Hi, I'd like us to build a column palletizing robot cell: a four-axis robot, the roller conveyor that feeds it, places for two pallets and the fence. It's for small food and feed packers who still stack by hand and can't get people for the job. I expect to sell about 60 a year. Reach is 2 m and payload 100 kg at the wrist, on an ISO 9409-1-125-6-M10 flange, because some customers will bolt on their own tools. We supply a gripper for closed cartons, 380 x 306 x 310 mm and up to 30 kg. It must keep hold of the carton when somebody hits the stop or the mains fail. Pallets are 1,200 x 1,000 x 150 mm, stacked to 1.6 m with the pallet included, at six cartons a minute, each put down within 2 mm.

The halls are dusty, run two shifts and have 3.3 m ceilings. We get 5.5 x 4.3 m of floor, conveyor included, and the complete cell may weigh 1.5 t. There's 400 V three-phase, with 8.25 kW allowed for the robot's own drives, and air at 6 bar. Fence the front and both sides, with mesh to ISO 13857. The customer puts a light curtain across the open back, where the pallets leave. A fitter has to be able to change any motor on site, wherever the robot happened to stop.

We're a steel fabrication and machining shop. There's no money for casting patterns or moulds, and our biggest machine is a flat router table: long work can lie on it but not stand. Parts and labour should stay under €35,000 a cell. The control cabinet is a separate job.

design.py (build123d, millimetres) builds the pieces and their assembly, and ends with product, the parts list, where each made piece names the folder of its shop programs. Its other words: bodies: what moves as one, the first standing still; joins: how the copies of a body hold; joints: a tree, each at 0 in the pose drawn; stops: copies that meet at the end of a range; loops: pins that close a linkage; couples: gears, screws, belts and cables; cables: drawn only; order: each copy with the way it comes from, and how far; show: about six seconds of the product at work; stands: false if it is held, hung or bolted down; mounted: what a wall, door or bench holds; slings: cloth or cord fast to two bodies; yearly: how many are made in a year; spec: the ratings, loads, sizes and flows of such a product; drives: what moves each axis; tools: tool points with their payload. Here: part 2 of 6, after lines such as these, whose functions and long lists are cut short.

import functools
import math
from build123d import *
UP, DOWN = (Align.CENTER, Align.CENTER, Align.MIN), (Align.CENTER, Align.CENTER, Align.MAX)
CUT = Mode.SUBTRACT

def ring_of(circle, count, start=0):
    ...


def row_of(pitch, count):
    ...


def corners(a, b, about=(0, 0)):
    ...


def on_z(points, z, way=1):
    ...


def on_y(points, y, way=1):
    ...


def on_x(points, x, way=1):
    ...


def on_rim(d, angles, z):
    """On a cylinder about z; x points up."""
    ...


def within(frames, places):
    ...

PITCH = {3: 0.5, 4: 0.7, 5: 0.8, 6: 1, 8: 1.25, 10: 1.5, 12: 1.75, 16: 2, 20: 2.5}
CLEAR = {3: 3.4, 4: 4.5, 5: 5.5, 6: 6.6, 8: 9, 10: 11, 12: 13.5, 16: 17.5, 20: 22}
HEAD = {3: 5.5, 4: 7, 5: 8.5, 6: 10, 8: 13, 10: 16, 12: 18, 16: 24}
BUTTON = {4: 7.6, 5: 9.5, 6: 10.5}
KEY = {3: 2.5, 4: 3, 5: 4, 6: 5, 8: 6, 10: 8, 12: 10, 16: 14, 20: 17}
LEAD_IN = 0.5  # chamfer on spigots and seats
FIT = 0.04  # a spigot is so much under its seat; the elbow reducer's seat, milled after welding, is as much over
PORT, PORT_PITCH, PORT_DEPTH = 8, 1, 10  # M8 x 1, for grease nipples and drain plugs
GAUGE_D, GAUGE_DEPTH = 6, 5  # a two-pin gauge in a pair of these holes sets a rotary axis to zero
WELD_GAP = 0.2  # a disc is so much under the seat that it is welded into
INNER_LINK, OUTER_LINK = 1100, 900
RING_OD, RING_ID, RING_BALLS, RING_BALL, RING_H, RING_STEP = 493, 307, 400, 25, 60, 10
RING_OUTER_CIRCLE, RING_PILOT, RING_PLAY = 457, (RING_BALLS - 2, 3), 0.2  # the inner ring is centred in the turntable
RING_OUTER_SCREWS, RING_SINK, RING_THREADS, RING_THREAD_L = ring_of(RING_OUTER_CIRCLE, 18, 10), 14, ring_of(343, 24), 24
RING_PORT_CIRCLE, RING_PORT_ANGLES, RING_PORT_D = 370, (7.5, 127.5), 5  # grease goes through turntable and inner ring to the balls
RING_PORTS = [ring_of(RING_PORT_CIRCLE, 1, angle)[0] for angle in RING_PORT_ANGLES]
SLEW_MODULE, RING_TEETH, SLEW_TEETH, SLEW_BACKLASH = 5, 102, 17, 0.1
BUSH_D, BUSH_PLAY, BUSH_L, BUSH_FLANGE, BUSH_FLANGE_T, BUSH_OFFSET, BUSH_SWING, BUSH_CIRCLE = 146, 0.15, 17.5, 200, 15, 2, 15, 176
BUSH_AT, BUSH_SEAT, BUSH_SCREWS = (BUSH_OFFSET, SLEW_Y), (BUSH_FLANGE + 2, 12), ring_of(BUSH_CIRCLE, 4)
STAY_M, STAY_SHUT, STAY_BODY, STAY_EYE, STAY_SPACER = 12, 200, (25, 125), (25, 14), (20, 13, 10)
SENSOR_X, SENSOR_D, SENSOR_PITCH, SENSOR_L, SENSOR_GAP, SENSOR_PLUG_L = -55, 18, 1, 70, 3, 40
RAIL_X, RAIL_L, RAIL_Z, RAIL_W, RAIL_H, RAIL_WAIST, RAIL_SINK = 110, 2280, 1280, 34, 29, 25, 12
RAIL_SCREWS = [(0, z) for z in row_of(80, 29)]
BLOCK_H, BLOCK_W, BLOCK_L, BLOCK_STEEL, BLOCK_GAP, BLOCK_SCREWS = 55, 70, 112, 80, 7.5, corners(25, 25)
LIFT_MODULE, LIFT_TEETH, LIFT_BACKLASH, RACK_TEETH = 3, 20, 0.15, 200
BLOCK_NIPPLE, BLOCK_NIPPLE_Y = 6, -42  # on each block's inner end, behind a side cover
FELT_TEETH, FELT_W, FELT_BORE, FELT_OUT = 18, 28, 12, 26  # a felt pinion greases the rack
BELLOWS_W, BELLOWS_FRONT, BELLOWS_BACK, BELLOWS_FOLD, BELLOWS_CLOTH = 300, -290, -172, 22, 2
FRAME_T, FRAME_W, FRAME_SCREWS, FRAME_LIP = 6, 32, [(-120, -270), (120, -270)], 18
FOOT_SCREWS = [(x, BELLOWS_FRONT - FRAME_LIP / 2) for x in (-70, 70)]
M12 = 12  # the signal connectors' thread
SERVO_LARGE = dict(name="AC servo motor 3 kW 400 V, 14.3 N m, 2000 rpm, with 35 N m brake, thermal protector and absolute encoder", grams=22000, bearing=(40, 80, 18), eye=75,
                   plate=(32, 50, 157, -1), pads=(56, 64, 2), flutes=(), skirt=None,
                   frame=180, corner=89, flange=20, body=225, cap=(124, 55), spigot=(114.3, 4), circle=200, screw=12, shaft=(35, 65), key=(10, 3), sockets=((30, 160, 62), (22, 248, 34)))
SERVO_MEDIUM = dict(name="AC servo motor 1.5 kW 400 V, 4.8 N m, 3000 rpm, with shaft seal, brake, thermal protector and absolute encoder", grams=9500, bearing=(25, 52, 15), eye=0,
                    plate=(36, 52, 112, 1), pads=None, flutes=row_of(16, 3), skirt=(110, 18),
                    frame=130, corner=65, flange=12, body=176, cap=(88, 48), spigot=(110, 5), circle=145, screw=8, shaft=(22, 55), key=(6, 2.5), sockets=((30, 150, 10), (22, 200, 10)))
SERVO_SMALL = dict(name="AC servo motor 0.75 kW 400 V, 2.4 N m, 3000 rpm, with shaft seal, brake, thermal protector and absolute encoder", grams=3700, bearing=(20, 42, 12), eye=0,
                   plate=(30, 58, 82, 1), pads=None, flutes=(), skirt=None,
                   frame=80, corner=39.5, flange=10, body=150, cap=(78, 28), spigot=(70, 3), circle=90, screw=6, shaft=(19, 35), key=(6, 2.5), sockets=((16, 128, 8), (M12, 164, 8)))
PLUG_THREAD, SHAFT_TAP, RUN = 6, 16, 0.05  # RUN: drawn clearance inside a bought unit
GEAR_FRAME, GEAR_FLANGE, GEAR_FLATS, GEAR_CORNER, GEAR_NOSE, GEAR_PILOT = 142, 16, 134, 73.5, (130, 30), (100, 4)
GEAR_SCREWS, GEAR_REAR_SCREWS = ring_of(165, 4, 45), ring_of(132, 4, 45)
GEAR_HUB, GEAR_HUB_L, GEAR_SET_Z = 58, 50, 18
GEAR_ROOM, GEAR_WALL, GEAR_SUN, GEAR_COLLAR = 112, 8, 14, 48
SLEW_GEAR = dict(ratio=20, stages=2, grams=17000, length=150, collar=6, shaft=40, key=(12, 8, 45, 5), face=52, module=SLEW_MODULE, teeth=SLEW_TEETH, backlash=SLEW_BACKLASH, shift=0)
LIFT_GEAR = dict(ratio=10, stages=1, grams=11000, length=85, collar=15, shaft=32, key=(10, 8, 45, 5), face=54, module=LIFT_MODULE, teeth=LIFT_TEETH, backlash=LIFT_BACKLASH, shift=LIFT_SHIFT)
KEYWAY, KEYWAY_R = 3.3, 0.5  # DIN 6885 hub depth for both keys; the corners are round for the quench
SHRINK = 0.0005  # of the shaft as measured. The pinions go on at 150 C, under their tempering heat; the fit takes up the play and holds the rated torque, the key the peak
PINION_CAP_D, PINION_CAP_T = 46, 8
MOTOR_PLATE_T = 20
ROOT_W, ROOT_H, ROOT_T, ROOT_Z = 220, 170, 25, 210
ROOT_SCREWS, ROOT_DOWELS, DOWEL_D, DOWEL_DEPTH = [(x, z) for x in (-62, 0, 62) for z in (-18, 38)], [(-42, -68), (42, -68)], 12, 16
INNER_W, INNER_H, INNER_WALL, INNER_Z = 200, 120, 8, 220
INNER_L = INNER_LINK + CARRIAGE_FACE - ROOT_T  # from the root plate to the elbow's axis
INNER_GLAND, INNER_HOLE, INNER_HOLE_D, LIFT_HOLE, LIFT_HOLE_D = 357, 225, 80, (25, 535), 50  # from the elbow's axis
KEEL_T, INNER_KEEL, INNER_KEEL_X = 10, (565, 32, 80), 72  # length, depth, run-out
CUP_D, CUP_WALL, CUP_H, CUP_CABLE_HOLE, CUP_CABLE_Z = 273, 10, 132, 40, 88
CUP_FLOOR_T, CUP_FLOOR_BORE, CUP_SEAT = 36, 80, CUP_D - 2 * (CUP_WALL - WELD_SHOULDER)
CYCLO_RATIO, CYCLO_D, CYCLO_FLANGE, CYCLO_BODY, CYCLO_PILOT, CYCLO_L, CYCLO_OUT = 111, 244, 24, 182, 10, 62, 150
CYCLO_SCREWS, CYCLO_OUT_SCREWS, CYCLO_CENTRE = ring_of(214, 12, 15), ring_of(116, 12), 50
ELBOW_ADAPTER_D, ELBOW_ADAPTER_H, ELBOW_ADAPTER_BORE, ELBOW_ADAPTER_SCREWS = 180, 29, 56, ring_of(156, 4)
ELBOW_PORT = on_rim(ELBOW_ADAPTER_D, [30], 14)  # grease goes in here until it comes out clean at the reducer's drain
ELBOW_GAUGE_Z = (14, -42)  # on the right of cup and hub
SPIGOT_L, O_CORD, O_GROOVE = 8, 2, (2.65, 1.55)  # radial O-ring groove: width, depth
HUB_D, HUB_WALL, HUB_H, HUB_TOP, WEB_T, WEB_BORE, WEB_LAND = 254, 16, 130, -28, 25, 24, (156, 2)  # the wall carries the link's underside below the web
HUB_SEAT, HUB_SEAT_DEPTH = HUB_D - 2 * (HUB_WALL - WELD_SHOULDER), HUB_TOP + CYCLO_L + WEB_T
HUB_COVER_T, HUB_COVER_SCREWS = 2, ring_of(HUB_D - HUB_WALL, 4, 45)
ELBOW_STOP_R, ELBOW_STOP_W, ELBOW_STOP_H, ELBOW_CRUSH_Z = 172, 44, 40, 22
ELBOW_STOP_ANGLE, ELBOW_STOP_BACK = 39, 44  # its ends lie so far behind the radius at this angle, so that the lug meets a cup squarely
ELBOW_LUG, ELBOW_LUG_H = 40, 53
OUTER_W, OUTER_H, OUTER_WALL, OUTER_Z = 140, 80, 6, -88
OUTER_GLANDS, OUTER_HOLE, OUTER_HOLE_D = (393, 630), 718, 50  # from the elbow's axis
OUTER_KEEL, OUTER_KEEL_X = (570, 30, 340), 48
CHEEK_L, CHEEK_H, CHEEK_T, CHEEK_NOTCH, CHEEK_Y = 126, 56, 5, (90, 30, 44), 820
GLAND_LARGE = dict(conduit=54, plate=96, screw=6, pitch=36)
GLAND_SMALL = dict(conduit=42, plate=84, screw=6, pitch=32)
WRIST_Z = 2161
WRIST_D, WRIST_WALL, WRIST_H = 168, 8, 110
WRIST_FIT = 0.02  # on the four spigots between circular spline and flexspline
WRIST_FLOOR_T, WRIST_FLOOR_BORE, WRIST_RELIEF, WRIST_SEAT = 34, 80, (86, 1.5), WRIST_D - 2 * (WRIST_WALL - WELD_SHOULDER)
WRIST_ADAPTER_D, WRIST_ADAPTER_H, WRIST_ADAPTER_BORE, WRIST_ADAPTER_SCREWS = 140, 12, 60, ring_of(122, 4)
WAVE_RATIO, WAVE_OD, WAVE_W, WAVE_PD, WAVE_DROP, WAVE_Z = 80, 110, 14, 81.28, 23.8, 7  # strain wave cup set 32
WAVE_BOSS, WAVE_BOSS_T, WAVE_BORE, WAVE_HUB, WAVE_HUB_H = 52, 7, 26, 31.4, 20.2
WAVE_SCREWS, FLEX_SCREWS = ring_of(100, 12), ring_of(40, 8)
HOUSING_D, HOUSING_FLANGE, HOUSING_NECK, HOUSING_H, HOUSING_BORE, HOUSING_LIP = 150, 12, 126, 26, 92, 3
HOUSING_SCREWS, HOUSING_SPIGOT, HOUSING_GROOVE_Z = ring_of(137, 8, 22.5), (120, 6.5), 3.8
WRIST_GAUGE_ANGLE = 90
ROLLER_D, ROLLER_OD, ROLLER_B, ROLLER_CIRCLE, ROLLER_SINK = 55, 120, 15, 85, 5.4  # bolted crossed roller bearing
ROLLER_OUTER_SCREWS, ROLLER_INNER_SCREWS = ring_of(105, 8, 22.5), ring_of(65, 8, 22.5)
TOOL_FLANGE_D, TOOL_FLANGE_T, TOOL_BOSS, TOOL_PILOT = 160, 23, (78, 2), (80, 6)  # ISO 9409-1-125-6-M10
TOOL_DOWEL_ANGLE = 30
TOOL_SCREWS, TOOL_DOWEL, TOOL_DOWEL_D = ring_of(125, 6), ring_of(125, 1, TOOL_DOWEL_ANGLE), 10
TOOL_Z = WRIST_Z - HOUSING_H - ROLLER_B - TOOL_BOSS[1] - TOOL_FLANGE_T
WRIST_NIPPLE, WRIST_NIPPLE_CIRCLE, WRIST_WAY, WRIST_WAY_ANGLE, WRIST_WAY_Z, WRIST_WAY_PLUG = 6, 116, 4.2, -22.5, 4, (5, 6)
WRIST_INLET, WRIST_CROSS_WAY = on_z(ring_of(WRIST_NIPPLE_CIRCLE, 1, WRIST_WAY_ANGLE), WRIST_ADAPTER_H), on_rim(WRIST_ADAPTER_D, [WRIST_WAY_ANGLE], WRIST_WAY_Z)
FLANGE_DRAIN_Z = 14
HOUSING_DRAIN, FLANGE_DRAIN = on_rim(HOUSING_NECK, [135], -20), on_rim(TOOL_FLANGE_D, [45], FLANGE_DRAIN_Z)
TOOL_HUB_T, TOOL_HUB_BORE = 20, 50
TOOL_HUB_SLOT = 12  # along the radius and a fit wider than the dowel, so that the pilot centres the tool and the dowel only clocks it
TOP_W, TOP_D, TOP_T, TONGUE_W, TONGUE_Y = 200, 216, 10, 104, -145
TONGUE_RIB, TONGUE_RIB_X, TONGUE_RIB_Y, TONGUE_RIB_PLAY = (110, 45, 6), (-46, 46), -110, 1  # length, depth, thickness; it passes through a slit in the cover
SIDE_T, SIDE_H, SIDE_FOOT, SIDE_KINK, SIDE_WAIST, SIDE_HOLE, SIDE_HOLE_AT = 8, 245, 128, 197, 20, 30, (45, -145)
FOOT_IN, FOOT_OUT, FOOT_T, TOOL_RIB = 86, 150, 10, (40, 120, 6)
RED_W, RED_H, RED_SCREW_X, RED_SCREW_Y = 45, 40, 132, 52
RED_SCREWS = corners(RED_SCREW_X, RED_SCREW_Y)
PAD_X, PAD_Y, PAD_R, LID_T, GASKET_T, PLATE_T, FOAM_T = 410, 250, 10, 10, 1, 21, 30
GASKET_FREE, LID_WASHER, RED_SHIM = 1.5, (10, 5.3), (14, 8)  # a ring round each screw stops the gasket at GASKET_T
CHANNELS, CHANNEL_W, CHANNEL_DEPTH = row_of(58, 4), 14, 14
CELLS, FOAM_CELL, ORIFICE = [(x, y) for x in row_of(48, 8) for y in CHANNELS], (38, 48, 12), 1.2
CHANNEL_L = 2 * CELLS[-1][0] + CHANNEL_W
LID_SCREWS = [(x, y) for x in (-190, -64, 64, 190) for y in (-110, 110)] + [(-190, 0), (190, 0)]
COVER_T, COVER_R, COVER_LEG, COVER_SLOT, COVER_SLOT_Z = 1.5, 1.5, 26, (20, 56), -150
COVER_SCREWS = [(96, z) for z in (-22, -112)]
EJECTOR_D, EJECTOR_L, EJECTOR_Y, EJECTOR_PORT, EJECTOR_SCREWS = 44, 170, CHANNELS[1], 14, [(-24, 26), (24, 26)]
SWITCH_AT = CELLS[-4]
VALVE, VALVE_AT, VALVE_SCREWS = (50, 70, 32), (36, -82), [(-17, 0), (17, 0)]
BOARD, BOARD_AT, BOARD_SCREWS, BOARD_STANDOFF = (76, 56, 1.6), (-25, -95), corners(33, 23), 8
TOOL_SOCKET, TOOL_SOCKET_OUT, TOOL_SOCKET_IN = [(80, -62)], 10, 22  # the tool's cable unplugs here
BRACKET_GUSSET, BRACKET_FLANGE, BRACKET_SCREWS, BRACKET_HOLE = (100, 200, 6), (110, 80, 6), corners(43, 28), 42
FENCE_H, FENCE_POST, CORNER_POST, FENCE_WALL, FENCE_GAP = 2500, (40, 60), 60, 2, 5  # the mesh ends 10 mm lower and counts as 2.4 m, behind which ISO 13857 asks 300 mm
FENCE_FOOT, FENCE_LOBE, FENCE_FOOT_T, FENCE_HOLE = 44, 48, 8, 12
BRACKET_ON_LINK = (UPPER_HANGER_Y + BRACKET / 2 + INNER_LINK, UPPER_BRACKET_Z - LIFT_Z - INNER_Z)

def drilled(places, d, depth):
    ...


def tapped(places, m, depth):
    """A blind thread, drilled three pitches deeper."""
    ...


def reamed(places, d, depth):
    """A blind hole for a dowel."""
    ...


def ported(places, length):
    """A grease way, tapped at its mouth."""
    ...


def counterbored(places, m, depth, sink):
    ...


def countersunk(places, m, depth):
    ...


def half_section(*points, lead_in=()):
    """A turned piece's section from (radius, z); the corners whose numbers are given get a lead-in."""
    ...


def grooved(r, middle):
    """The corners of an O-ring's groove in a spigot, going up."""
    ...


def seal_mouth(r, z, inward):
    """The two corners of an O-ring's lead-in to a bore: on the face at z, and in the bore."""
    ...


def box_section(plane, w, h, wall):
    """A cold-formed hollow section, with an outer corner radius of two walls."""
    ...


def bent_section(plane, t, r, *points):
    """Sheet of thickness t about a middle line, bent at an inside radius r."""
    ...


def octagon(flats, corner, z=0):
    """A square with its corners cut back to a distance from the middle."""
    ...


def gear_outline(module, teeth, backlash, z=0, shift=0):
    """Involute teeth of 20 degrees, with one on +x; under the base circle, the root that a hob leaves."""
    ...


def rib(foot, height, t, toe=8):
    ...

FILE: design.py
def bellows_frame(lip):
    """The cloth's last fold is bonded to it; the origin is on the column's axis."""
    w = BELLOWS_W / 2
    with BuildPart() as frame:
        with BuildSketch():
            Polygon((-w, BELLOWS_BACK), (-w, BELLOWS_FRONT), (w, BELLOWS_FRONT), (w, BELLOWS_BACK), (w - BELLOWS_FOLD, BELLOWS_BACK), (w - BELLOWS_FOLD, BELLOWS_FRONT + FRAME_W),
                    (BELLOWS_FOLD - w, BELLOWS_FRONT + FRAME_W), (BELLOWS_FOLD - w, BELLOWS_BACK), align=None)
            if lip:
                with Locations((0, BELLOWS_FRONT)):
                    RectangleRounded(2 * (FOOT_SCREWS[1][0] + lip), 2 * lip, 5)
        extrude(amount=FRAME_T)
        if lip:
            countersunk(on_z(FOOT_SCREWS, FRAME_T), 5, FRAME_T)
        else:
            drilled(on_z(FRAME_SCREWS, FRAME_T), 5, FRAME_T)
    return frame.part


def make_bellows_frame():
    return bellows_frame(0)


def make_bellows_foot():
    return bellows_frame(FRAME_LIP)


# ---------------------------------------------------------------- slew and lift drives
def pinion(gear):
    with BuildPart() as wheel:
        extrude(gear_outline(gear["module"], gear["teeth"], gear["backlash"], shift=gear["shift"]), gear["face"], dir=(0, 0, -1))
        Hole(gear["shaft"] * (1 - SHRINK) / 2)
        with BuildSketch():
            RectangleRounded(gear["shaft"] / 2 + KEYWAY, gear["key"][0], KEYWAY_R, align=(Align.MIN, Align.CENTER))
        extrude(amount=-gear["face"], mode=CUT)
    return wheel.part


def make_slew_pinion():
    return pinion(SLEW_GEAR)


def make_lift_pinion():
    return pinion(LIFT_GEAR)


def make_pinion_cap():
    with BuildPart() as cap:
        Cylinder(PINION_CAP_D / 2, PINION_CAP_T, align=UP)
        chamfer(cap.edges().filter_by(GeomType.CIRCLE).sort_by(Axis.Z)[-1], 1)
        countersunk(on_z([(0, 0)], PINION_CAP_T), 8, PINION_CAP_T)
    return cap.part


def eccentric_bush_section(bore=0):
    s, r = (BUSH_D - BUSH_PLAY) / 2, BUSH_FLANGE / 2
    return half_section((bore / 2, -BUSH_L), (s, -BUSH_L), (s, 0), (r, 0), (r, BUSH_FLANGE_T), (bore / 2, BUSH_FLANGE_T), lead_in=(1, 3, 4))


def make_eccentric_bush():
    """Turned with the gearbox on it to set the slew's mesh; its four screws then hold 1,400 N m, against 600 at the peak."""
    axis = Pos(-BUSH_OFFSET, 0, BUSH_FLANGE_T)
    with BuildPart() as bush:
        revolve(eccentric_bush_section(), Axis.Z)
        drilled([axis], GEAR_NOSE[0], BUSH_FLANGE_T + BUSH_L)
        with Locations(axis):
            Cone(GEAR_NOSE[0] / 2, GEAR_NOSE[0] / 2 + LEAD_IN, LEAD_IN, align=DOWN, mode=CUT)
        with BuildSketch():
            with PolarLocations(0, len(BUSH_SCREWS)):
                SlotArc(Edge.make_circle(BUSH_CIRCLE / 2, start_angle=-BUSH_SWING, end_angle=BUSH_SWING), CLEAR[10])
        extrude(amount=BUSH_FLANGE_T, mode=CUT)
        drilled(within(axis, on_z(GEAR_SCREWS, 0)), 10, BUSH_FLANGE_T)
    return bush.part


def motor_screws(servo):
    return ring_of(servo["circle"], 4, 45)


def make_motor_plate():
    """Between a planetary gearbox and a 180 mm servo (114.3 spigot, four M12 on 200)."""
    with BuildPart() as plate:
        extrude(octagon(SERVO_LARGE["frame"], SERVO_LARGE["circle"] / 2 + 16), MOTOR_PLATE_T)
        Hole(GEAR_PILOT[0] / 2)
        drilled(on_z([(0, 0)], MOTOR_PLATE_T), SERVO_LARGE["spigot"][0], SERVO_LARGE["spigot"][1] + 0.5)
        counterbored(on_z(GEAR_REAR_SCREWS, MOTOR_PLATE_T), 8, MOTOR_PLATE_T, 9)
        drilled(on_z(motor_screws(SERVO_LARGE), MOTOR_PLATE_T), SERVO_LARGE["screw"], MOTOR_PLATE_T)
    return plate.part


# ---------------------------------------------------------------- inner link
def make_root_plate():
    with BuildPart() as plate:
        with BuildSketch(Plane.XZ):
            RectangleRounded(ROOT_W, ROOT_H, 10)
        extrude(amount=ROOT_T)
        drilled(on_y(ROOT_SCREWS, 0), 16, ROOT_T)
        reamed(on_y(ROOT_DOWELS, 0), DOWEL_D, DOWEL_DEPTH)
    return plate.part


def gland_screws(gland, y=0):
    return corners(gland["pitch"], gland["pitch"], (0, y))


def gland_bore(gland):
    return gland["conduit"] - 8


def make_inner_tube():
    """The origin is on the elbow's axis; the tip is coped to the cup."""
    top = INNER_H / 2
    with BuildPart() as tube:
        extrude(box_section(Plane.XZ, INNER_W, INNER_H, INNER_WALL), -INNER_L)
        Cylinder(CUP_D / 2, INNER_H, mode=CUT)
        drilled(on_z([(0, INNER_GLAND)], top), gland_bore(GLAND_LARGE), INNER_WALL)
        drilled(on_z(gland_screws(GLAND_LARGE, INNER_GLAND), top), 6, INNER_WALL)
        drilled(on_z([(0, INNER_HOLE)], top), INNER_HOLE_D, INNER_WALL)
        drilled(on_z([LIFT_HOLE], -top, -1), LIFT_HOLE_D, INNER_WALL)  # for the lift motor's leads
        drilled(on_x([BRACKET_ON_LINK], -INNER_W / 2, -1), BRACKET_HOLE, INNER_WALL)
        drilled(on_x(corners(*BRACKET_SCREWS[-1], BRACKET_ON_LINK), -INNER_W / 2, -1), 6, INNER_WALL)
    return tube.part


def keel(length, depth, run_out):
    with BuildPart() as plate:
        with BuildSketch(Plane.YZ):
            Polygon((0, 0), (-length, 0), (-length, -4), (run_out - length, -depth), (0, -depth), align=None)
        extrude(amount=KEEL_T / 2, both=True)
    return plate.part


def make_inner_keel():
    return keel(*INNER_KEEL)


def make_elbow_cup():
    with BuildPart() as cup:
        Cylinder(CUP_D / 2, CUP_H, align=UP)
        Hole(CUP_D / 2 - CUP_WALL)
        drilled(on_z([(0, 0)], 0, -1), CUP_SEAT, CUP_FLOOR_T)
        drilled(on_y([(0, CUP_CABLE_Z)], CUP_D / 2), CUP_CABLE_HOLE, 2 * CUP_WALL)  # into the link
        reamed(on_rim(CUP_D, [0], ELBOW_GAUGE_Z[0]), GAUGE_D, GAUGE_DEPTH)
    return cup.part


REDUCER_SEAT = (CYCLO_BODY + FIT, CYCLO_PILOT + 4)


def make_elbow_floor():
    """The reducer seats under it, the motor's adapter on it."""
    r, seat, deep, bore, t = (CUP_SEAT - WELD_GAP) / 2, REDUCER_SEAT[0] / 2, REDUCER_SEAT[1], CUP_FLOOR_BORE / 2, CUP_FLOOR_T
    with BuildPart() as floor:
        revolve(half_section(*seal_mouth(seat, 0, 1)[::-1], (r, 0), (r, t), *seal_mouth(bore, t, -1), (bore, deep), (seat, deep)), Axis.Z)
        drilled(on_z(CYCLO_SCREWS, CUP_FLOOR_T), CLEAR[12], CUP_FLOOR_T)
        tapped(on_z(ELBOW_ADAPTER_SCREWS, CUP_FLOOR_T), 8, 12)
    return floor.part


def adapter_section(d, h, spigot, bore, servo):
    """A spigot with an O-ring groove below, the servo's seat above."""
    s, seat, deep = (spigot - FIT) / 2, servo["spigot"][0] / 2, servo["spigot"][1] + 0.5
    return half_section((bore / 2, -SPIGOT_L), (s, -SPIGOT_L), *grooved(s, -SPIGOT_L / 2), (s, 0), (d / 2, 0), (d / 2, h),
                        (seat, h), (seat, h - deep), (bore / 2, h - deep), lead_in=(1, 8, 9))


def make_elbow_adapter():
    """For a 130 mm servo (110 spigot, four M8 on 145)."""
    with BuildPart() as adapter:
        revolve(adapter_section(ELBOW_ADAPTER_D, ELBOW_ADAPTER_H, CUP_FLOOR_BORE, ELBOW_ADAPTER_BORE, SERVO_MEDIUM), Axis.Z)
        counterbored(on_z(ELBOW_ADAPTER_SCREWS, ELBOW_ADAPTER_H), 8, ELBOW_ADAPTER_H, 9)
        tapped(on_z(motor_screws(SERVO_MEDIUM), ELBOW_ADAPTER_H), SERVO_MEDIUM["screw"], 16)
        ported(ELBOW_PORT, ELBOW_ADAPTER_D / 2 - SERVO_MEDIUM["shaft"][0] / 2)
    return adapter.part


ELBOW_CUPS = [Rot(0, 0, -side * ELBOW_STOP_ANGLE) * on_x([(ELBOW_STOP_R, -ELBOW_CRUSH_Z)], -side * ELBOW_STOP_BACK, side)[0] for side in (-1, 1)]


def make_elbow_stop():
    """A sector under the inner link, with a crush cup on each end; the origin is on the elbow's axis."""
    angle, far = math.radians(ELBOW_STOP_ANGLE), 2 * ELBOW_STOP_R
    apex = ELBOW_STOP_BACK / math.sin(angle)
    with BuildPart() as stop:
        with BuildSketch():
            Circle(ELBOW_STOP_R + ELBOW_STOP_W / 2)
            Circle(ELBOW_STOP_R - ELBOW_STOP_W / 2, mode=CUT)
            Polygon((0, apex), *[(side * far * math.tan(angle), apex + far) for side in (1, -1)], align=None, mode=Mode.INTERSECT)
        extrude(amount=-ELBOW_STOP_H)
        tapped(ELBOW_CUPS, 6, 12)
    return stop.part


# ---------------------------------------------------------------- outer link
def make_elbow_hub():
    with BuildPart() as hub:
        Cylinder(HUB_D / 2, HUB_H, align=DOWN)
        Hole(HUB_D / 2 - HUB_WALL)
        drilled(on_z([(0, 0)], 0), HUB_SEAT, HUB_SEAT_DEPTH)
        tapped(on_z(HUB_COVER_SCREWS, -HUB_H, -1), 4, 8)
        reamed(on_rim(HUB_D, [0], ELBOW_GAUGE_Z[1] - HUB_TOP), GAUGE_D, GAUGE_DEPTH)
    return hub.part


WEB_SPIGOT = (CYCLO_CENTRE - FIT, 4)


def hub_web_section(stock=0):
    r, s, top, bore, land, step = (HUB_SEAT - WELD_GAP) / 2, WEB_SPIGOT[0] / 2 + stock, WEB_SPIGOT[1] + stock, WEB_BORE / 2, WEB_LAND[0] / 2, WEB_LAND[1]
    return half_section((bore, -WEB_T), (r, -WEB_T), (r, -step), (land, -step), (land, stock), (s, stock), (s, top), (bore, top), lead_in=(6,))


def make_hub_web():
    """Screwed to the reducer's output on a raised land, and centred in it by a spigot."""
    with BuildPart() as web:
        revolve(hub_web_section(), Axis.Z)
        drilled(on_z(CYCLO_OUT_SCREWS, 0), CLEAR[12], WEB_T)
    return web.part


def make_hub_cover():
    with BuildPart() as cover:
        Cylinder(HUB_D / 2, HUB_COVER_T, align=DOWN)
        drilled(on_z(HUB_COVER_SCREWS, 0), CLEAR[4], HUB_COVER_T)
    return cover.part


def make_outer_tube():
    """The origin is on the elbow's axis; it is coped to the hub and to the wrist cup."""
    top = OUTER_H / 2
    with BuildPart() as tube:
        extrude(box_section(Plane.XZ, OUTER_W, OUTER_H, OUTER_WALL), OUTER_LINK)
        Cylinder(HUB_D / 2, OUTER_H, mode=CUT)
        drilled(on_z([(0, -OUTER_LINK)], top), WRIST_D, OUTER_H)
        for gland, y in zip((GLAND_LARGE, GLAND_SMALL), OUTER_GLANDS):
            drilled(on_z([(0, -y)], top), gland_bore(gland), OUTER_WALL)
            drilled(on_z(gland_screws(gland, -y), top), 6, OUTER_WALL)
        drilled(on_z([(0, -OUTER_HOLE)], top), OUTER_HOLE_D, OUTER_WALL)
    return tube.part


def make_outer_keel():
    return keel(*OUTER_KEEL)


def make_elbow_lug():
    with BuildPart() as lug:
        Box(ELBOW_LUG, ELBOW_LUG, ELBOW_LUG_H, align=UP)
    return lug.part


def make_wrist_cheek():
    """A doubler on the tube's side, notched to lengthen its weld."""
    wide, narrow, deep = CHEEK_NOTCH
    with BuildPart() as cheek:
        with BuildSketch(Plane.YZ):
            Polygon((0, -CHEEK_H / 2), (0, CHEEK_H / 2), ((wide - CHEEK_L) / 2, CHEEK_H / 2), ((narrow - CHEEK_L) / 2, CHEEK_H / 2 - deep), ((-narrow - CHEEK_L) / 2, CHEEK_H / 2 - deep),
                    ((-wide - CHEEK_L) / 2, CHEEK_H / 2), (-CHEEK_L, CHEEK_H / 2), (-CHEEK_L, -CHEEK_H / 2), align=None)
        extrude(amount=CHEEK_T / 2, both=True)
    return cheek.part


def make_wrist_cup():
    with BuildPart() as cup:
        Cylinder(WRIST_D / 2, WRIST_H, align=UP)
        Hole(WRIST_D / 2 - WRIST_WALL)
        drilled(on_z([(0, 0)], 0, -1), WRIST_SEAT, WRIST_FLOOR_T)
    return cup.part


def make_wrist_floor():
    """The circular spline and the housing seat in it from below."""
    r, t, deep, relief = (WRIST_SEAT - WELD_GAP) / 2, WRIST_FLOOR_T, WAVE_Z + WAVE_W, WRIST_RELIEF[0] / 2
    mouth, seat, bore, over = HOUSING_SPIGOT[0] / 2, WAVE_OD / 2, WRIST_FLOOR_BORE / 2, deep + WRIST_RELIEF[1]
    with BuildPart() as floor:
        revolve(half_section((seat, WAVE_Z), (mouth, WAVE_Z), *seal_mouth(mouth, 0, 1)[::-1], (r, 0), (r, t), *seal_mouth(bore, t, -1), (bore, over),
                             (relief, over), (relief, deep), (seat, deep), lead_in=(0,)), Axis.Z)
        tapped(on_z(WAVE_SCREWS, WAVE_Z + WAVE_W, -1), 5, 7.5)
        tapped(on_z(WRIST_ADAPTER_SCREWS, WRIST_FLOOR_T), 6, 13)
        tapped(on_z(HOUSING_SCREWS, 0, -1), 6, 11)
    return floor.part

WRIST_WAY_L, WRIST_INLET_L = (WRIST_ADAPTER_D - WRIST_ADAPTER_BORE) / 2 + 1, WRIST_ADAPTER_H - WRIST_WAY_Z + 1


def wrist_adapter_section():
    return adapter_section(WRIST_ADAPTER_D, WRIST_ADAPTER_H, WRIST_FLOOR_BORE, WRIST_ADAPTER_BORE, SERVO_SMALL)


def make_wrist_adapter():
    """For an 80 mm servo (70 spigot, four M6 on 90); a cross way, plugged at the rim, leads from the nipple to the bore. The motor's face goes on with liquid gasket."""
    with BuildPart() as adapter:
        revolve(wrist_adapter_section(), Axis.Z)
        drilled(WRIST_CROSS_WAY, WRIST_WAY, WRIST_WAY_L)
        drilled(WRIST_CROSS_WAY, WRIST_WAY_PLUG[0], WRIST_WAY_PLUG[1] + 1)
        drilled(WRIST_INLET, WRIST_NIPPLE - PITCH[WRIST_NIPPLE], WRIST_INLET_L)
        drilled(WRIST_INLET, WRIST_NIPPLE, WRIST_INLET_L - 1.5 * PITCH[WRIST_NIPPLE])
        counterbored(on_z(WRIST_ADAPTER_SCREWS, WRIST_ADAPTER_H), 6, WRIST_ADAPTER_H, 6.5)
        drilled(on_z(motor_screws(SERVO_SMALL), WRIST_ADAPTER_H), SERVO_SMALL["screw"], WRIST_ADAPTER_H)
    return adapter.part


def make_wrist_housing():
    """Closes the gear's grease room with an O-ring, and carries the crossed roller bearing."""
    s, top, bore, neck, seat, low = (HOUSING_SPIGOT[0] - WRIST_FIT) / 2, HOUSING_SPIGOT[1], HOUSING_BORE / 2, HOUSING_NECK / 2, ROLLER_OD / 2, -HOUSING_H - HOUSING_LIP
    with BuildPart() as housing:
        revolve(half_section((s, top), (WAVE_OD / 2, top), (WAVE_OD / 2, 0), (bore, 0), (bore, -HOUSING_H), (seat, -HOUSING_H), (seat, low), (neck, low), (neck, -HOUSING_FLANGE),
                             (HOUSING_D / 2, -HOUSING_FLANGE), (HOUSING_D / 2, 0), (s, 0), *grooved(s, HOUSING_GROOVE_Z), lead_in=(0, 6, 7, 9)), Axis.Z)
        drilled(on_z(HOUSING_SCREWS, 0), CLEAR[6], HOUSING_FLANGE)
        tapped(on_z(ROLLER_OUTER_SCREWS, -HOUSING_H, -1), 5, 13)
        ported(HOUSING_DRAIN, neck - bore + 1)
        reamed(on_rim(HOUSING_D, [WRIST_GAUGE_ANGLE], -HOUSING_FLANGE / 2), GAUGE_D, GAUGE_DEPTH)
    return housing.part


FLEX_SEAT = WRIST_Z + WAVE_Z - WAVE_DROP - TOOL_Z
FLANGE_SHOULDER, FLANGE_TOP = TOOL_FLANGE_T + TOOL_BOSS[1], FLEX_SEAT + 4
FLANGE_WAY, FLANGE_WAY_L, FLANGE_DRAIN_L = 10, FLANGE_TOP - FLANGE_DRAIN_Z + 4, TOOL_FLANGE_D / 2 - 3  # from inside the flexspline down to the drain


def tool_flange_section():
    r, pilot, boss, shaft, s, t = TOOL_FLANGE_D / 2, TOOL_PILOT[0] / 2, TOOL_BOSS[0] / 2, (ROLLER_D - WRIST_FIT) / 2, (WAVE_BORE - WRIST_FIT) / 2, TOOL_FLANGE_T
    return half_section((0, TOOL_PILOT[1]), (pilot, TOOL_PILOT[1]), (pilot, 0), (r, 0), (r, t), (boss, t), (boss, FLANGE_SHOULDER), (shaft, FLANGE_SHOULDER), (shaft, FLEX_SEAT),
                        (s, FLEX_SEAT), (s, FLANGE_TOP), (0, FLANGE_TOP), lead_in=(2, 3, 4, 8, 10))


def make_tool_flange():
    """The wrist's output shaft; its face is ISO 9409-1-125-6-M10, and the flexspline is screwed to its top."""
    t = TOOL_FLANGE_T
    with BuildPart() as flange:
        revolve(tool_flange_section(), Axis.Z)
        counterbored(on_z(ROLLER_INNER_SCREWS, TOOL_PILOT[1], -1), 5, FLANGE_SHOULDER - TOOL_PILOT[1], 6)
        tapped(on_z(FLEX_SCREWS, FLEX_SEAT), 8, 12)
        drilled(on_z(TOOL_SCREWS, t), 10, t)
        drilled(on_z(TOOL_DOWEL, t), TOOL_DOWEL_D, t)
        drilled(on_z([(0, 0)], FLANGE_TOP), FLANGE_WAY, FLANGE_WAY_L)
        ported(FLANGE_DRAIN, FLANGE_DRAIN_L)
        reamed(on_rim(TOOL_FLANGE_D, [WRIST_GAUGE_ANGLE], t / 2), GAUGE_D, GAUGE_DEPTH)
    return flange.part


# ---------------------------------------------------------------- vacuum tool
def make_tool_hub():
    r, s, bore = TOOL_FLANGE_D / 2, (TOOL_PILOT[0] - FIT) / 2, TOOL_HUB_BORE / 2
    with BuildPart() as hub:
        revolve(half_section((bore, -TOOL_HUB_T), (r, -TOOL_HUB_T), (r, 0), (s, 0), (s, TOOL_PILOT[1] - 1), (bore, TOOL_PILOT[1] - 1), lead_in=(1, 2, 4)), Axis.Z)
        drilled(on_z(TOOL_SCREWS, 0), CLEAR[10], TOOL_HUB_T)
        with BuildSketch():
            with Locations(*TOOL_DOWEL):
                SlotOverall(TOOL_HUB_SLOT, TOOL_DOWEL_D + FIT, rotation=TOOL_DOWEL_ANGLE)
        extrude(amount=-TOOL_HUB_T, mode=CUT)
    return hub.part


def make_tool_top():
    """Its tongue carries the conduit's gland."""
    with BuildPart() as top:
        with BuildSketch():
            RectangleRounded(TOP_W, TOP_D, 2)
            with Locations((0, TONGUE_Y)):
                RectangleRounded(TONGUE_W, TONGUE_W, 6)
                Circle(gland_bore(GLAND_SMALL) / 2, mode=CUT)
        extrude(amount=TOP_T)
        drilled(on_z(TOOL_SCREWS, TOP_T), CLEAR[10], TOP_T)
        drilled(on_z(gland_screws(GLAND_SMALL, TONGUE_Y), TOP_T), 6, TOP_T)
        drilled(on_z(TOOL_SOCKET, TOP_T), M12, TOP_T)
    return top.part


def make_tool_side():
    """Both sides have the holes of the valve and of the board."""
    wide, foot = TOP_D / 2, SIDE_FOOT / 2
    with BuildPart() as side:
        with BuildSketch(Plane.YZ):
            Polygon((-wide, 0), (-wide, -SIDE_KINK), (-foot - SIDE_WAIST, -SIDE_KINK), (-foot, -SIDE_H), (foot, -SIDE_H), (foot + SIDE_WAIST, -SIDE_KINK), (wide, -SIDE_KINK), (wide, 0), align=None)
            with Locations(SIDE_HOLE_AT):
                Circle(SIDE_HOLE / 2, mode=CUT)
        extrude(amount=SIDE_T / 2, both=True)
        drilled(on_x([(way * y, z) for y, z in COVER_SCREWS for way in (-1, 1)], SIDE_T / 2), 4, SIDE_T)
        drilled(on_x([(VALVE_AT[0] + y, VALVE_AT[1] + z) for y, z in VALVE_SCREWS], SIDE_T / 2), 4, SIDE_T)
        drilled(on_x(corners(*BOARD_SCREWS[-1], BOARD_AT), SIDE_T / 2), 3, SIDE_T)
    return side.part


def make_tool_foot():
    with BuildPart() as foot:
        with BuildSketch():
            with Locations(((FOOT_IN + FOOT_OUT) / 2, 0)):
                RectangleRounded(FOOT_OUT - FOOT_IN, SIDE_FOOT + 8, 4)
        extrude(amount=FOOT_T)
        drilled(on_z(RED_SCREWS[2:], FOOT_T), CLEAR[8], FOOT_T)
    return foot.part


def make_tool_rib():
    return rib(*TOOL_RIB)


def make_tongue_rib():
    """Under the tongue; it is deepest at the tongue's root."""
    length, depth, t = TONGUE_RIB
    with BuildPart() as plate:
        with BuildSketch(Plane.YZ):
            Polygon((-length / 2, 0), (-length / 2, -4), (-t, -depth), (t, -depth), (length / 2, -4), (length / 2, 0), align=None)
        extrude(amount=t / 2, both=True)
    return plate.part


COVER_SLIT = (TONGUE_RIB[2] + 2 * TONGUE_RIB_PLAY, 2 * (TONGUE_RIB[1] + TONGUE_RIB_PLAY))  # about the cover's upper edge
COVER_X, COVER_Y = (TOP_W + COVER_T) / 2, TOP_D / 2 + COVER_R + COVER_T / 2
COVER_LINE = [(-COVER_X, COVER_LEG - COVER_Y), (-COVER_X, -COVER_Y), (COVER_X, -COVER_Y), (COVER_X, COVER_LEG - COVER_Y)]


def make_tool_cover():
    with BuildPart() as cover:
        extrude(bent_section(Plane.XY.offset(-0.5), COVER_T, COVER_R, *COVER_LINE), SIDE_KINK - 0.5, dir=(0, 0, -1))
        with BuildSketch(Plane.XZ.offset(COVER_Y)):
            with Locations((0, COVER_SLOT_Z)):
                SlotOverall(COVER_SLOT[1], COVER_SLOT[0], rotation=90)
            with Locations(*[(x, 0) for x in TONGUE_RIB_X]):
                Rectangle(*COVER_SLIT)
        extrude(amount=COVER_T, both=True, mode=CUT)
        for side in (-1, 1):
            drilled(on_x([(-y, z) for y, z in COVER_SCREWS], side * (COVER_X + COVER_T / 2), side), CLEAR[4], COVER_T)
    return cover.part


def make_spacer_block():
    """Lifts the frame off the lid, to leave room for the ejector."""
    with BuildPart() as block:
        with Locations((FOOT_OUT - RED_W / 2, 0, 0)):
            Box(RED_W, SIDE_FOOT, RED_H, align=UP)
        drilled(on_z(RED_SCREWS[2:], RED_H), CLEAR[8], RED_H)
    return block.part


def make_suction_lid():
    with BuildPart() as lid:
        with BuildSketch():
            RectangleRounded(PAD_X, PAD_Y, PAD_R)
        extrude(amount=-LID_T)
        countersunk(on_z(LID_SCREWS, 0), 5, LID_T)
        drilled(on_z(RED_SCREWS, 0), CLEAR[8], LID_T)
        drilled(on_z([(0, EJECTOR_Y)], 0), EJECTOR_PORT, LID_T)
        drilled(on_z([(x, EJECTOR_Y + y) for x, y in EJECTOR_SCREWS], 0), 5, LID_T)
        drilled(on_z([SWITCH_AT], 0), 10, LID_T)
    return lid.part


def make_suction_gasket():
    """Closed-cell foam, squeezed by a third."""
    with BuildPart() as gasket:
        with BuildSketch():
            RectangleRounded(PAD_X, PAD_Y, PAD_R)
            with Locations((0, EJECTOR_Y), SWITCH_AT):
                Circle(EJECTOR_PORT / 2, mode=CUT)
        extrude(amount=GASKET_FREE)
        drilled(on_z(LID_SCREWS, GASKET_FREE), LID_WASHER[0] + 0.5, GASKET_FREE)
        drilled(on_z(RED_SCREWS, GASKET_FREE), RED_SHIM[0] + 0.5, GASKET_FREE)
    return gasket.part


def make_suction_plate():
    """Channels share the vacuum; an orifice over each foam cell limits what an uncovered one leaks to 10 l/min.

    At -50 kPa each cell holds 85 N, and the 24 that a crosswise carton covers 2,040 N. At a friction of 0.5 a 30 kg carton then slips at 870 N:
    3.5 times what a ramped stop from full slew speed asks, and 1.5 times what the brakes alone would ask.
    """
    with BuildPart() as plate:
        with BuildSketch():
            RectangleRounded(PAD_X, PAD_Y, PAD_R)
        extrude(amount=PLATE_T)
        with BuildSketch(Plane.XY.offset(PLATE_T)):
            with Locations(*[(0, y) for y in CHANNELS]):
                SlotOverall(CHANNEL_L, CHANNEL_W)
            Rectangle(CHANNEL_W, 2 * CHANNELS[-1])
        extrude(amount=-CHANNEL_DEPTH, mode=CUT)
        drilled(on_z(CELLS, PLATE_T - CHANNEL_DEPTH), ORIFICE, PLATE_T - CHANNEL_DEPTH)
        tapped(on_z(LID_SCREWS, PLATE_T), 5, 11)
        tapped(on_z(RED_SCREWS, PLATE_T), 8, 13)
    return plate.part


def make_foam_pad():
    with BuildPart() as foam:
        with BuildSketch():
            RectangleRounded(PAD_X, PAD_Y, PAD_R)
            with Locations(*CELLS):
                RectangleRounded(*FOAM_CELL, mode=CUT)
        extrude(amount=-FOAM_T)
    return foam.part


def make_tool_board():
    """Shares 24 V between valve and vacuum switch, clamps the coil and shows both signals."""
    with BuildPart() as board:
        Box(*BOARD, align=UP)
        drilled(on_z(BOARD_SCREWS, BOARD[2]), 3.2, BOARD[2])
    return board.part


# ---------------------------------------------------------------- fence
def fence_post(w, d):
    with BuildPart() as post:
        extrude(box_section(Plane.XY, w, d, FENCE_WALL), FENCE_H - FENCE_FOOT_T)
    return post.part


def make_fence_post():
    return fence_post(*FENCE_POST)


def make_corner_post():
    return fence_post(CORNER_POST, CORNER_POST)


def make_fence_foot():
    with BuildPart() as foot:
        with BuildSketch():
            Rectangle(2 * FENCE_FOOT, 2 * FENCE_FOOT)
            with Locations(*corners(FENCE_FOOT, FENCE_FOOT)):
                Circle(FENCE_LOBE / 2)
                Circle(FENCE_HOLE / 2, mode=CUT)
        extrude(amount=FENCE_FOOT_T)
    return foot.part


# ---------------------------------------------------------------- bought: fasteners
def socket(m, z, depth):
    with BuildSketch(Plane.XY.offset(z)) as hexagon:
        RegularPolygon(m / 2, 6, major_radius=False)
    extrude(hexagon.sketch, -depth, mode=CUT)


@functools.cache
def make_screw(standard, m, length):
    """The origin is on the face that bears on the work; that of a countersunk or set screw on its top."""
    shank = [(m / 2, 0.6 - length), (m / 2 - 0.6, -length), (0, -length)]
    with BuildPart() as screw:
        if standard == "ISO4762":
            revolve(half_section((0, m), (HEAD[m] / 2 - m / 10, m), (HEAD[m] / 2, 0.9 * m), (HEAD[m] / 2, 0), (m / 2, 0), *shank), Axis.Z)
            socket(KEY[m], m, 0.55 * m)
        elif standard == "ISO7380":
            r, h = BUTTON[m] / 2, 0.55 * m
            revolve(half_section((0, h), (0.5 * r, h), (0.8 * r, 0.65 * h), (r, 0.15 * h), (r, 0), (m / 2, 0), *shank), Axis.Z)
            socket(KEY[m - 1], h, 0.6 * h)
        elif standard == "ISO10642":
            revolve(half_section((0, 0), (1.12 * m, 0), (m / 2, -0.62 * m), *shank), Axis.Z)
            socket(0.6 * m, 0, 0.4 * m)
        elif standard == "ISO4026":
            revolve(half_section((0, 0), (m / 2, 0), *shank), Axis.Z)
            socket(m / 2, 0, 0.4 * m)
        else:
            revolve(half_section((0, 0), (m / 2, 0), *shank), Axis.Z)
            with BuildSketch():
                RegularPolygon(0.75 * m, 6, major_radius=False)
            extrude(amount=0.625 * m)
    return screw.part


@functools.cache
def make_ring(outer, bore, height):
    """A washer; without a bore, a dowel."""
    with BuildPart() as ring:
        Cylinder(outer / 2, height, align=UP)
        if bore:
            Hole(bore / 2)
        else:
            chamfer(ring.edges().filter_by(GeomType.CIRCLE), LEAD_IN)
    return ring.part


def make_key(gear):
    w, h, length, _ = gear["key"]
    with BuildPart() as key:
        with BuildSketch():
            SlotOverall(length, w)
        extrude(amount=h)
        chamfer(key.edges().group_by(Axis.Z)[-1], LEAD_IN)
    return key.part


# The O-rings' bores as sold, and the roots of their grooves, which stretch them by about 2 %
O_RINGS = {"O-ring": (75, CUP_FLOOR_BORE - FIT - 2 * O_GROOVE[1]), "Reducer O-ring": (175, CYCLO_BODY - FIT - 2 * O_GROOVE[1]),
           "Housing O-ring": (115, HOUSING_SPIGOT[0] - WRIST_FIT - 2 * O_GROOVE[1])}
EJECTOR_RING, FACE_GROOVE = 16, 1.5  # a face seal's bore, and its groove's depth


def make_o_ring(bore):
    with BuildPart() as ring:
        Torus((bore + O_CORD) / 2, O_CORD / 2)
    return ring.part


NIPPLE_THREAD, DRAIN_L = 5.5, 8


def make_nipple(m, angled):
    """DIN 71412 A or C; the origin is under the hexagon, and an angled head points to +x."""
    head = half_section((0, 0), (2.4, 0), (2.4, 2.5), (3.25, 4), (3.25, 5), (2, 7.5), (0, 7.5))
    with BuildPart() as nipple:
        with BuildSketch():
            RegularPolygon(4.5 if angled else (m + 1) / 2, 6, major_radius=False, rotation=30)
        extrude(amount=12.5 if angled else 3)
        Cylinder(m / 2, NIPPLE_THREAD, align=DOWN)
        with Locations(*(on_x([(0, 8)], 4.5) if angled else on_z([(0, 0)], 3))):
            add(revolve(head, Axis.Z, mode=Mode.PRIVATE))
    return nipple.part


def make_felt_axle():
    """Screwed into the carriage's back; grease comes through it to the felt."""
    journal, end = FELT_BORE / 2 - RUN, -FELT_OUT - FELT_W - 1
    with BuildPart() as axle:
        revolve(half_section((0, PORT_DEPTH), (PORT / 2, PORT_DEPTH), (PORT / 2, 0), (journal, 0), (journal, end), (journal + 3, end), (journal + 3, end - 2), (0, end - 2)), Axis.Z)
        with BuildSketch():
            RegularPolygon(8.5, 6, major_radius=False)
        extrude(amount=1 - FELT_OUT)
        drilled(on_z([(0, 0)], PORT_DEPTH), 3, PORT_DEPTH + FELT_OUT + FELT_W / 2 + 2)
        drilled(on_x([(0, -FELT_OUT - FELT_W / 2)], journal), 2, FELT_BORE)
    return axle.part


def make_felt_pinion():
    with BuildPart() as wheel:
        extrude(gear_outline(LIFT_MODULE, FELT_TEETH, LIFT_BACKLASH, -FELT_OUT), FELT_W, dir=(0, 0, -1))
        Hole(FELT_BORE / 2)
    return wheel.part


def make_grommet(hole, grip, lip):
    """Lines a hole in a wall that lies under z = 0."""
    wall = min(lip, 1.5)
    with BuildPart() as grommet:
        extrude(hole, -grip)
        for z in (0, -grip - wall):
            with BuildSketch(Plane.XY.offset(z)):
                add(hole)
                offset(amount=lip)
            extrude(amount=wall)
        with BuildSketch(Plane.XY.offset(wall)):
            add(hole)
            offset(amount=-wall)
        extrude(amount=-grip - 2 * wall, mode=CUT)
    return grommet.part


def make_standoff():
    with BuildPart() as standoff:
        with BuildSketch():
            RegularPolygon(HEAD[3] / 2, 6, major_radius=False)
        extrude(amount=BOARD_STANDOFF)
        Cylinder(1.5, 6, align=DOWN)
        drilled(on_z([(0, 0)], BOARD_STANDOFF), 3, 6)
    return standoff.part


def make_parking_stay():
    """A tubular turnbuckle with two eye bolts, screwed shut; it lies on z = 0, with its eyes on the x axis."""
    eye, width = STAY_EYE
    with BuildPart() as stay:
        with Locations(*on_x([(0, width / 2)], 0)):
            Cylinder(STAY_BODY[0] / 2, STAY_BODY[1])
            Cylinder(STAY_M / 2, STAY_SHUT)
        with Locations(*[(x, 0, 0) for x in row_of(STAY_SHUT, 2)]):
            Cylinder(eye / 2, width, align=UP)
            Hole(STAY_M / 2 + 0.1)
        drilled(on_y([(0, width / 2)], STAY_BODY[0] / 2), 8, STAY_BODY[0])
    return stay.part


def make_buffer(d, h, stud, length):
    with BuildPart() as buffer:
        Cylinder(d / 2, h, align=UP)
        fillet(buffer.edges().sort_by(Axis.Z)[-1], 2)
        Cylinder(stud / 2, length, align=DOWN)
    return buffer.part


# ---------------------------------------------------------------- bought: servos; the shaft points to -z, the sockets to +x
def servo_stack(servo):
    """The end shields' thickness, the stator's ends, and the radius of the room between them."""
    wall = servo["bearing"][2] + 4
    return wall, wall + 4, round(0.62 * servo["body"]), round(0.43 * servo["frame"])


def make_servo_housing(servo):
    (wall, _, _, room), (cap_d, cap_h), (bore, seat, width), body, half = servo_stack(servo), servo["cap"], servo["bearing"], servo["body"], servo["frame"] / 2
    facets = range(45, 360, 90)
    with BuildPart() as housing:
        extrude(octagon(servo["frame"], servo["circle"] / 2 + 1.3 * servo["screw"]), servo["flange"])
        extrude(octagon(servo["frame"], servo["corner"]), body)
        with Locations((0, 0, body)):
            Cylinder(cap_d / 2, cap_h, align=UP)
        fillet(housing.edges().filter_by(GeomType.CIRCLE).sort_by(Axis.Z)[-1], cap_d / 14)
        if servo["skirt"]:
            with Locations((0, 0, body)):
                Cone(servo["skirt"][0] / 2, cap_d / 2, servo["skirt"][1], align=UP)
        if servo["pads"]:
            with Locations(*on_rim(2 * servo["corner"], facets, body - wall - servo["pads"][1] / 2)):
                Box(servo["pads"][1], servo["pads"][0], servo["pads"][2], align=UP)
        for across in servo["flutes"]:
            with Locations(*within(on_rim(2 * servo["corner"], facets, (body + wall) / 2), [Pos(0, across, 0)])):
                Box(body - 2 * wall, 6, 2, align=DOWN, mode=CUT)
        Cylinder((servo["spigot"][0] - FIT) / 2, servo["spigot"][1], align=DOWN)
        for d, z, out in servo["sockets"]:
            with Locations(*on_x([(0, z)], 0)):
                Cylinder(d / 2, half + out, align=UP)
        if servo["eye"]:
            with Locations(*on_y([(half + 22, servo["eye"])], 0)):
                Torus(14, 4)
            with Locations(*on_x([(0, servo["eye"])], half)):
                Cylinder(10, 8, align=UP)
        # the joints between end shields, stator shell and brake shell
        for z in (wall + 6, servo_stack(servo)[2] - 6):
            with BuildSketch(Plane.XY.offset(z)):
                Rectangle(servo["frame"], servo["frame"])
                add(octagon(servo["frame"] - 2, servo["corner"] - 1), mode=CUT)
            extrude(amount=1.5, mode=CUT)
        plate_w, plate_l, plate_z, side = servo["plate"]
        with Locations(*on_y([(0, plate_z)], side * half, side)):
            Box(plate_w, plate_l, 2)
        top, inner = body + cap_h - 6, bore / 2 + 0.5
        revolve(half_section((0, -9), (inner, -9), (inner, wall - width), (seat / 2, wall - width), (seat / 2, wall), (room, wall), (room, body - wall), (seat / 2, body - wall),
                             (seat / 2, body - wall + width), (inner, body - wall + width), (inner, body), (cap_d / 2 - 6, body), (cap_d / 2 - 6, top), (0, top)), Axis.Z, mode=CUT)
        drilled(on_z(motor_screws(servo), servo["flange"]), CLEAR[servo["screw"]], servo["flange"])
    return housing.part


def make_servo_stator(servo):
    _, low, high, room = servo_stack(servo)
    bore, head = servo["frame"] / 4 + 0.5, servo["frame"] / 12
    with BuildPart() as stator:
        revolve(half_section((bore, low + head), (bore + 3, low + head), (bore + 3, low), (room - 5, low), (room - 5, low + head), (room, low + head),
                             (room, high - head), (room - 5, high - head), (room - 5, high), (bore + 3, high), (bore + 3, high - head), (bore, high - head)), Axis.Z)
    return stator.part


def make_servo_rotor(servo):
    (wall, low, high, _), (d, length), body = servo_stack(servo), servo["shaft"], servo["body"]
    journal, core, head = servo["bearing"][0] / 2 - RUN, servo["frame"] / 4, servo["frame"] / 12
    with BuildPart() as rotor:
        revolve(half_section((0, -length), (d / 2, -length), (d / 2, 0), (journal, 0), (journal, wall + RUN), (journal + 3, wall + RUN), (journal + 3, low + head), (core, low + head),
                             (core, high - head), (journal + 3, high - head), (journal + 3, body - wall - RUN), (journal, body - wall - RUN), (journal, body - 1), (5, body - 1),
                             (5, body + 10), (0, body + 10), lead_in=(1,)), Axis.Z)
        with BuildSketch(Plane.YZ):
            with Locations((0, -0.55 * length)):
                SlotOverall(0.7 * length, servo["key"][0], rotation=90)
        extrude(amount=d / 2 + servo["key"][1])
        drilled(on_z([(0, 0)], -length, -1), 6, SHAFT_TAP)
    return rotor.part


def make_servo_bearing(servo):
    bore, outer, width = servo["bearing"]
    with BuildPart() as bearing:
        Cylinder(outer / 2, width, align=UP)
        Hole(bore / 2)
        for z in (0, width):
            with BuildSketch(Plane.XY.offset(z)):
                Circle(outer / 2 - width / 4)
                Circle(bore / 2 + width / 4, mode=CUT)
            extrude(amount=0.5, both=True, mode=CUT)
    return bearing.part


def make_servo_brake(servo):
    """Spring-applied: magnet body, friction disc and back plate."""
    wall, _, high, room = servo_stack(servo)
    bore, low, top = servo["bearing"][0] / 2 + 3.5, high + 6, servo["body"] - wall
    with BuildPart() as brake:
        revolve(half_section((bore, low), (room - 3, low), (room - 3, low + 4), (room - 9, low + 4), (room - 9, low + 9), (room - 3, low + 9), (room - 3, top), (bore, top)), Axis.Z)
    return brake.part


def make_servo_encoder(servo):
    with BuildPart() as encoder:
        with Locations((0, 0, servo["body"])):
            Cylinder(24, 18, align=UP)
        drilled(on_z([(0, 0)], servo["body"], -1), 10 + 2 * RUN, 12)
    return encoder.part


def plug_end(d):
    return (2.1 * d, 0, 0.9 * d)


def make_plug(d):
    """Angled, with a coupling nut; the origin is on the socket's face and the cable leaves along +x."""
    with BuildPart() as plug:
        with Locations((0, 0, -PLUG_THREAD)):
            Cylinder(d / 2 + 3, PLUG_THREAD + 0.2 * d, align=UP)
        with BuildLine():
            FilletPolyline((0, 0, 0), (0, 0, plug_end(d)[2]), (1.5 * d, 0, plug_end(d)[2]), radius=0.6 * d)
        with BuildSketch():
            Circle(d / 2)
        sweep()
        with Locations(*on_x([plug_end(d)[1:]], 1.5 * d)):
            Cone(0.56 * d, 0.38 * d, 0.6 * d, align=UP)
        drilled(on_z([(0, 0)], -PLUG_THREAD, -1), d, PLUG_THREAD)
    return plug.part


def make_sensor_plug():
    """Straight, and slim enough to come out through the sensor's hole."""
    with BuildPart() as plug:
        with Locations((0, 0, -PLUG_THREAD)):
            Cylinder(M12 / 2 + 1.25, SENSOR_PLUG_L, align=UP)
        chamfer(plug.edges().filter_by(GeomType.CIRCLE).sort_by(Axis.Z)[-1], 3)
        drilled(on_z([(0, 0)], -PLUG_THREAD, -1), M12, PLUG_THREAD)
    return plug.part


def make_tool_socket():
    with BuildPart() as receptacle:
        with Locations((0, 0, TOOL_SOCKET_OUT)):
            Cylinder(M12 / 2, TOOL_SOCKET_OUT + TOOL_SOCKET_IN, align=DOWN)
        with BuildSketch():
            RegularPolygon(8, 6, major_radius=False)
        extrude(amount=3)
    return receptacle.part


# ---------------------------------------------------------------- bought: planetary gearboxes; the output points to -z
def hub_floor(gear):
    return gear["length"] + 3 - GEAR_HUB_L


def pinion_seat(gear):
    return -GEAR_NOSE[1] - gear["collar"]


def keyed_bore(servo, z, depth):
    """The seat of a servo's shaft, open at z."""
    with Locations((0, 0, z)):
        Cylinder(servo["shaft"][0] / 2, depth, align=DOWN, mode=CUT)
        Box(servo["shaft"][0] / 2 + servo["key"][1] + 0.3, servo["key"][0], depth, align=(Align.MIN, Align.CENTER, Align.MAX), mode=CUT)


def make_gearbox_housing(gear):
    length, room, neck = gear["length"], GEAR_ROOM / 2, GEAR_HUB / 2 + RUN
    with BuildPart() as housing:
        extrude(octagon(GEAR_FRAME, 95), GEAR_FLANGE)
        extrude(octagon(GEAR_FLATS, GEAR_CORNER), length)
        Cylinder((GEAR_NOSE[0] - FIT) / 2, GEAR_NOSE[1], align=DOWN)
        chamfer(housing.edges().filter_by(GeomType.CIRCLE).sort_by(Axis.Z)[0], 1)
        with Locations((0, 0, length)):
            Cylinder((GEAR_PILOT[0] - FIT) / 2, GEAR_PILOT[1], align=UP)
        revolve(half_section((0, -GEAR_NOSE[1]), (GEAR_COLLAR / 2 + RUN, -GEAR_NOSE[1]), (GEAR_COLLAR / 2 + RUN, GEAR_WALL), (room, GEAR_WALL), (room, hub_floor(gear)),
                             (neck, hub_floor(gear)), (neck, length + GEAR_PILOT[1]), (0, length + GEAR_PILOT[1])), Axis.Z, mode=CUT)
        drilled(on_z(GEAR_SCREWS, GEAR_FLANGE), CLEAR[10], GEAR_FLANGE)
        drilled(on_z(GEAR_REAR_SCREWS, length), 8, 18)
        drilled(on_y([(0, length - GEAR_SET_Z)], -GEAR_FLATS / 2, -1), 12, GEAR_FLATS / 2)
    return housing.part


def make_gearbox_output(gear):
    """The shaft with its planet carriers; their teeth are drawn as pitch cylinders."""
    seat, (w, _, length, deep) = pinion_seat(gear), gear["key"]
    low, tip, planet = GEAR_WALL + RUN, seat - gear["face"] + 1, (GEAR_ROOM - GEAR_SUN) / 4
    tier, collar, nose = (hub_floor(gear) - 3 - low) / gear["stages"], GEAR_COLLAR / 2, -GEAR_NOSE[1] - RUN
    with BuildPart() as output:
        revolve(half_section((0, tip), (gear["shaft"] / 2, tip), (gear["shaft"] / 2, seat), (collar + 2, seat), (collar + 2, nose), (collar, nose), (collar, low), (0, low), lead_in=(1,)), Axis.Z)
        for k in range(gear["stages"]):
            with Locations((0, 0, low + k * tier)):
                Cylinder(GEAR_ROOM / 2 - 3, GEAR_WALL, align=UP)
            with Locations(*on_z(ring_of(GEAR_SUN + 2 * planet, 3), low + k * tier + GEAR_WALL)):
                Cylinder(planet - 0.2, tier - GEAR_WALL, align=UP)
        with BuildSketch(Plane.YZ.offset(gear["shaft"] / 2)):
            with Locations((0, seat - gear["face"] / 2)):
                SlotOverall(length, w, rotation=90)
        extrude(amount=-deep, mode=CUT)
        drilled(on_z([(0, 0)], tip, -1), 8, 20)
    return output.part


def make_gearbox_input(gear):
    """The sun gear with the hub for the motor's shaft."""
    floor = hub_floor(gear)
    with BuildPart() as hub:
        with Locations((0, 0, floor)):
            Cylinder(GEAR_HUB / 2, GEAR_HUB_L, align=UP)
            Cylinder(GEAR_SUN / 2, (floor - GEAR_WALL) / gear["stages"] - GEAR_WALL - 1, align=DOWN)
        keyed_bore(SERVO_LARGE, floor + GEAR_HUB_L, GEAR_HUB_L - 1)
        drilled(on_y([(0, gear["length"] - GEAR_SET_Z)], -GEAR_HUB / 2, -1), 8, GEAR_HUB / 2)
    return hub.part


# ---------------------------------------------------------------- bought: slewing ring, rails, rack
RING_ROW = (RING_H + RING_STEP) / 2


def make_slewing_ring_outer():
    plain = 7
    with BuildPart() as ring:
        extrude(gear_outline(SLEW_MODULE, RING_TEETH, SLEW_BACKLASH, plain), RING_H - plain, dir=(0, 0, 1))
        Cylinder(RING_OD / 2, plain, align=UP)
        Hole(RING_BALLS / 2 + 1)
        with Locations((0, 0, RING_ROW)):
            Torus(RING_BALLS / 2, RING_BALL / 2 + RUN, mode=CUT)
        counterbored(on_z(RING_OUTER_SCREWS, RING_H), 12, RING_H, RING_SINK)
    return ring.part

def make_slewing_ring_inner():
    """The row of balls is drawn as one bead on it."""
    with BuildPart() as ring:
        with Locations((0, 0, RING_STEP)):
            Cylinder(RING_PILOT[0] / 2, RING_H, align=UP)
        chamfer(ring.edges().filter_by(GeomType.CIRCLE).sort_by(Axis.Z)[-1], LEAD_IN)
        with Locations((0, 0, RING_ROW)):
            Torus(RING_BALLS / 2, RING_BALL / 2)
        Hole(RING_ID / 2)
        tapped(on_z(RING_THREADS, RING_STEP + RING_H), 12, RING_THREAD_L)
        drilled(on_z(RING_PORTS, RING_STEP + RING_H), RING_PORT_D, RING_ROW + 3)
        drilled(on_rim(RING_BALLS + RING_BALL, RING_PORT_ANGLES, RING_ROW), RING_PORT_D - 1, (RING_BALLS + RING_BALL - RING_PORT_CIRCLE) / 2)
    return ring.part


def rail_section(play):
    w, n, h = RAIL_W / 2 + play, RAIL_WAIST / 2 + play, RAIL_H
    side = [(w, 0), (w, -0.45 * h), (n, -0.58 * h), (n, -0.68 * h), (w, -0.8 * h), (w, -0.95 * h - play), (w - 0.05 * h, -h - play)]
    with BuildSketch() as section:
        Polygon(*[(-x, y) for x, y in side], *side[::-1], align=None)
    return section.sketch


def make_rail():
    with BuildPart() as rail:
        extrude(rail_section(0), RAIL_L / 2, both=True)
        counterbored(on_y(RAIL_SCREWS, -RAIL_H, -1), 8, RAIL_H, RAIL_SINK)
    return rail.part


BLOCK_PORTS = [on_z([(0, BLOCK_NIPPLE_Y)], way * BLOCK_L / 2, way)[0] for way in (1, -1)]


def make_guide_block():
    with BuildPart() as block:
        with Locations((0, -BLOCK_GAP, 0)):
            Box(BLOCK_W, BLOCK_H - BLOCK_GAP, BLOCK_STEEL, align=(Align.CENTER, Align.MAX, Align.CENTER))
            Box(BLOCK_W - 2, BLOCK_H - BLOCK_GAP - 2, BLOCK_L, align=(Align.CENTER, Align.MAX, Align.CENTER))
        extrude(rail_section(0.1), BLOCK_L / 2, both=True, mode=CUT)
        drilled(on_y(BLOCK_SCREWS, -BLOCK_H, -1), 8, 12)
        drilled(BLOCK_PORTS, BLOCK_NIPPLE, 8)
    return block.part
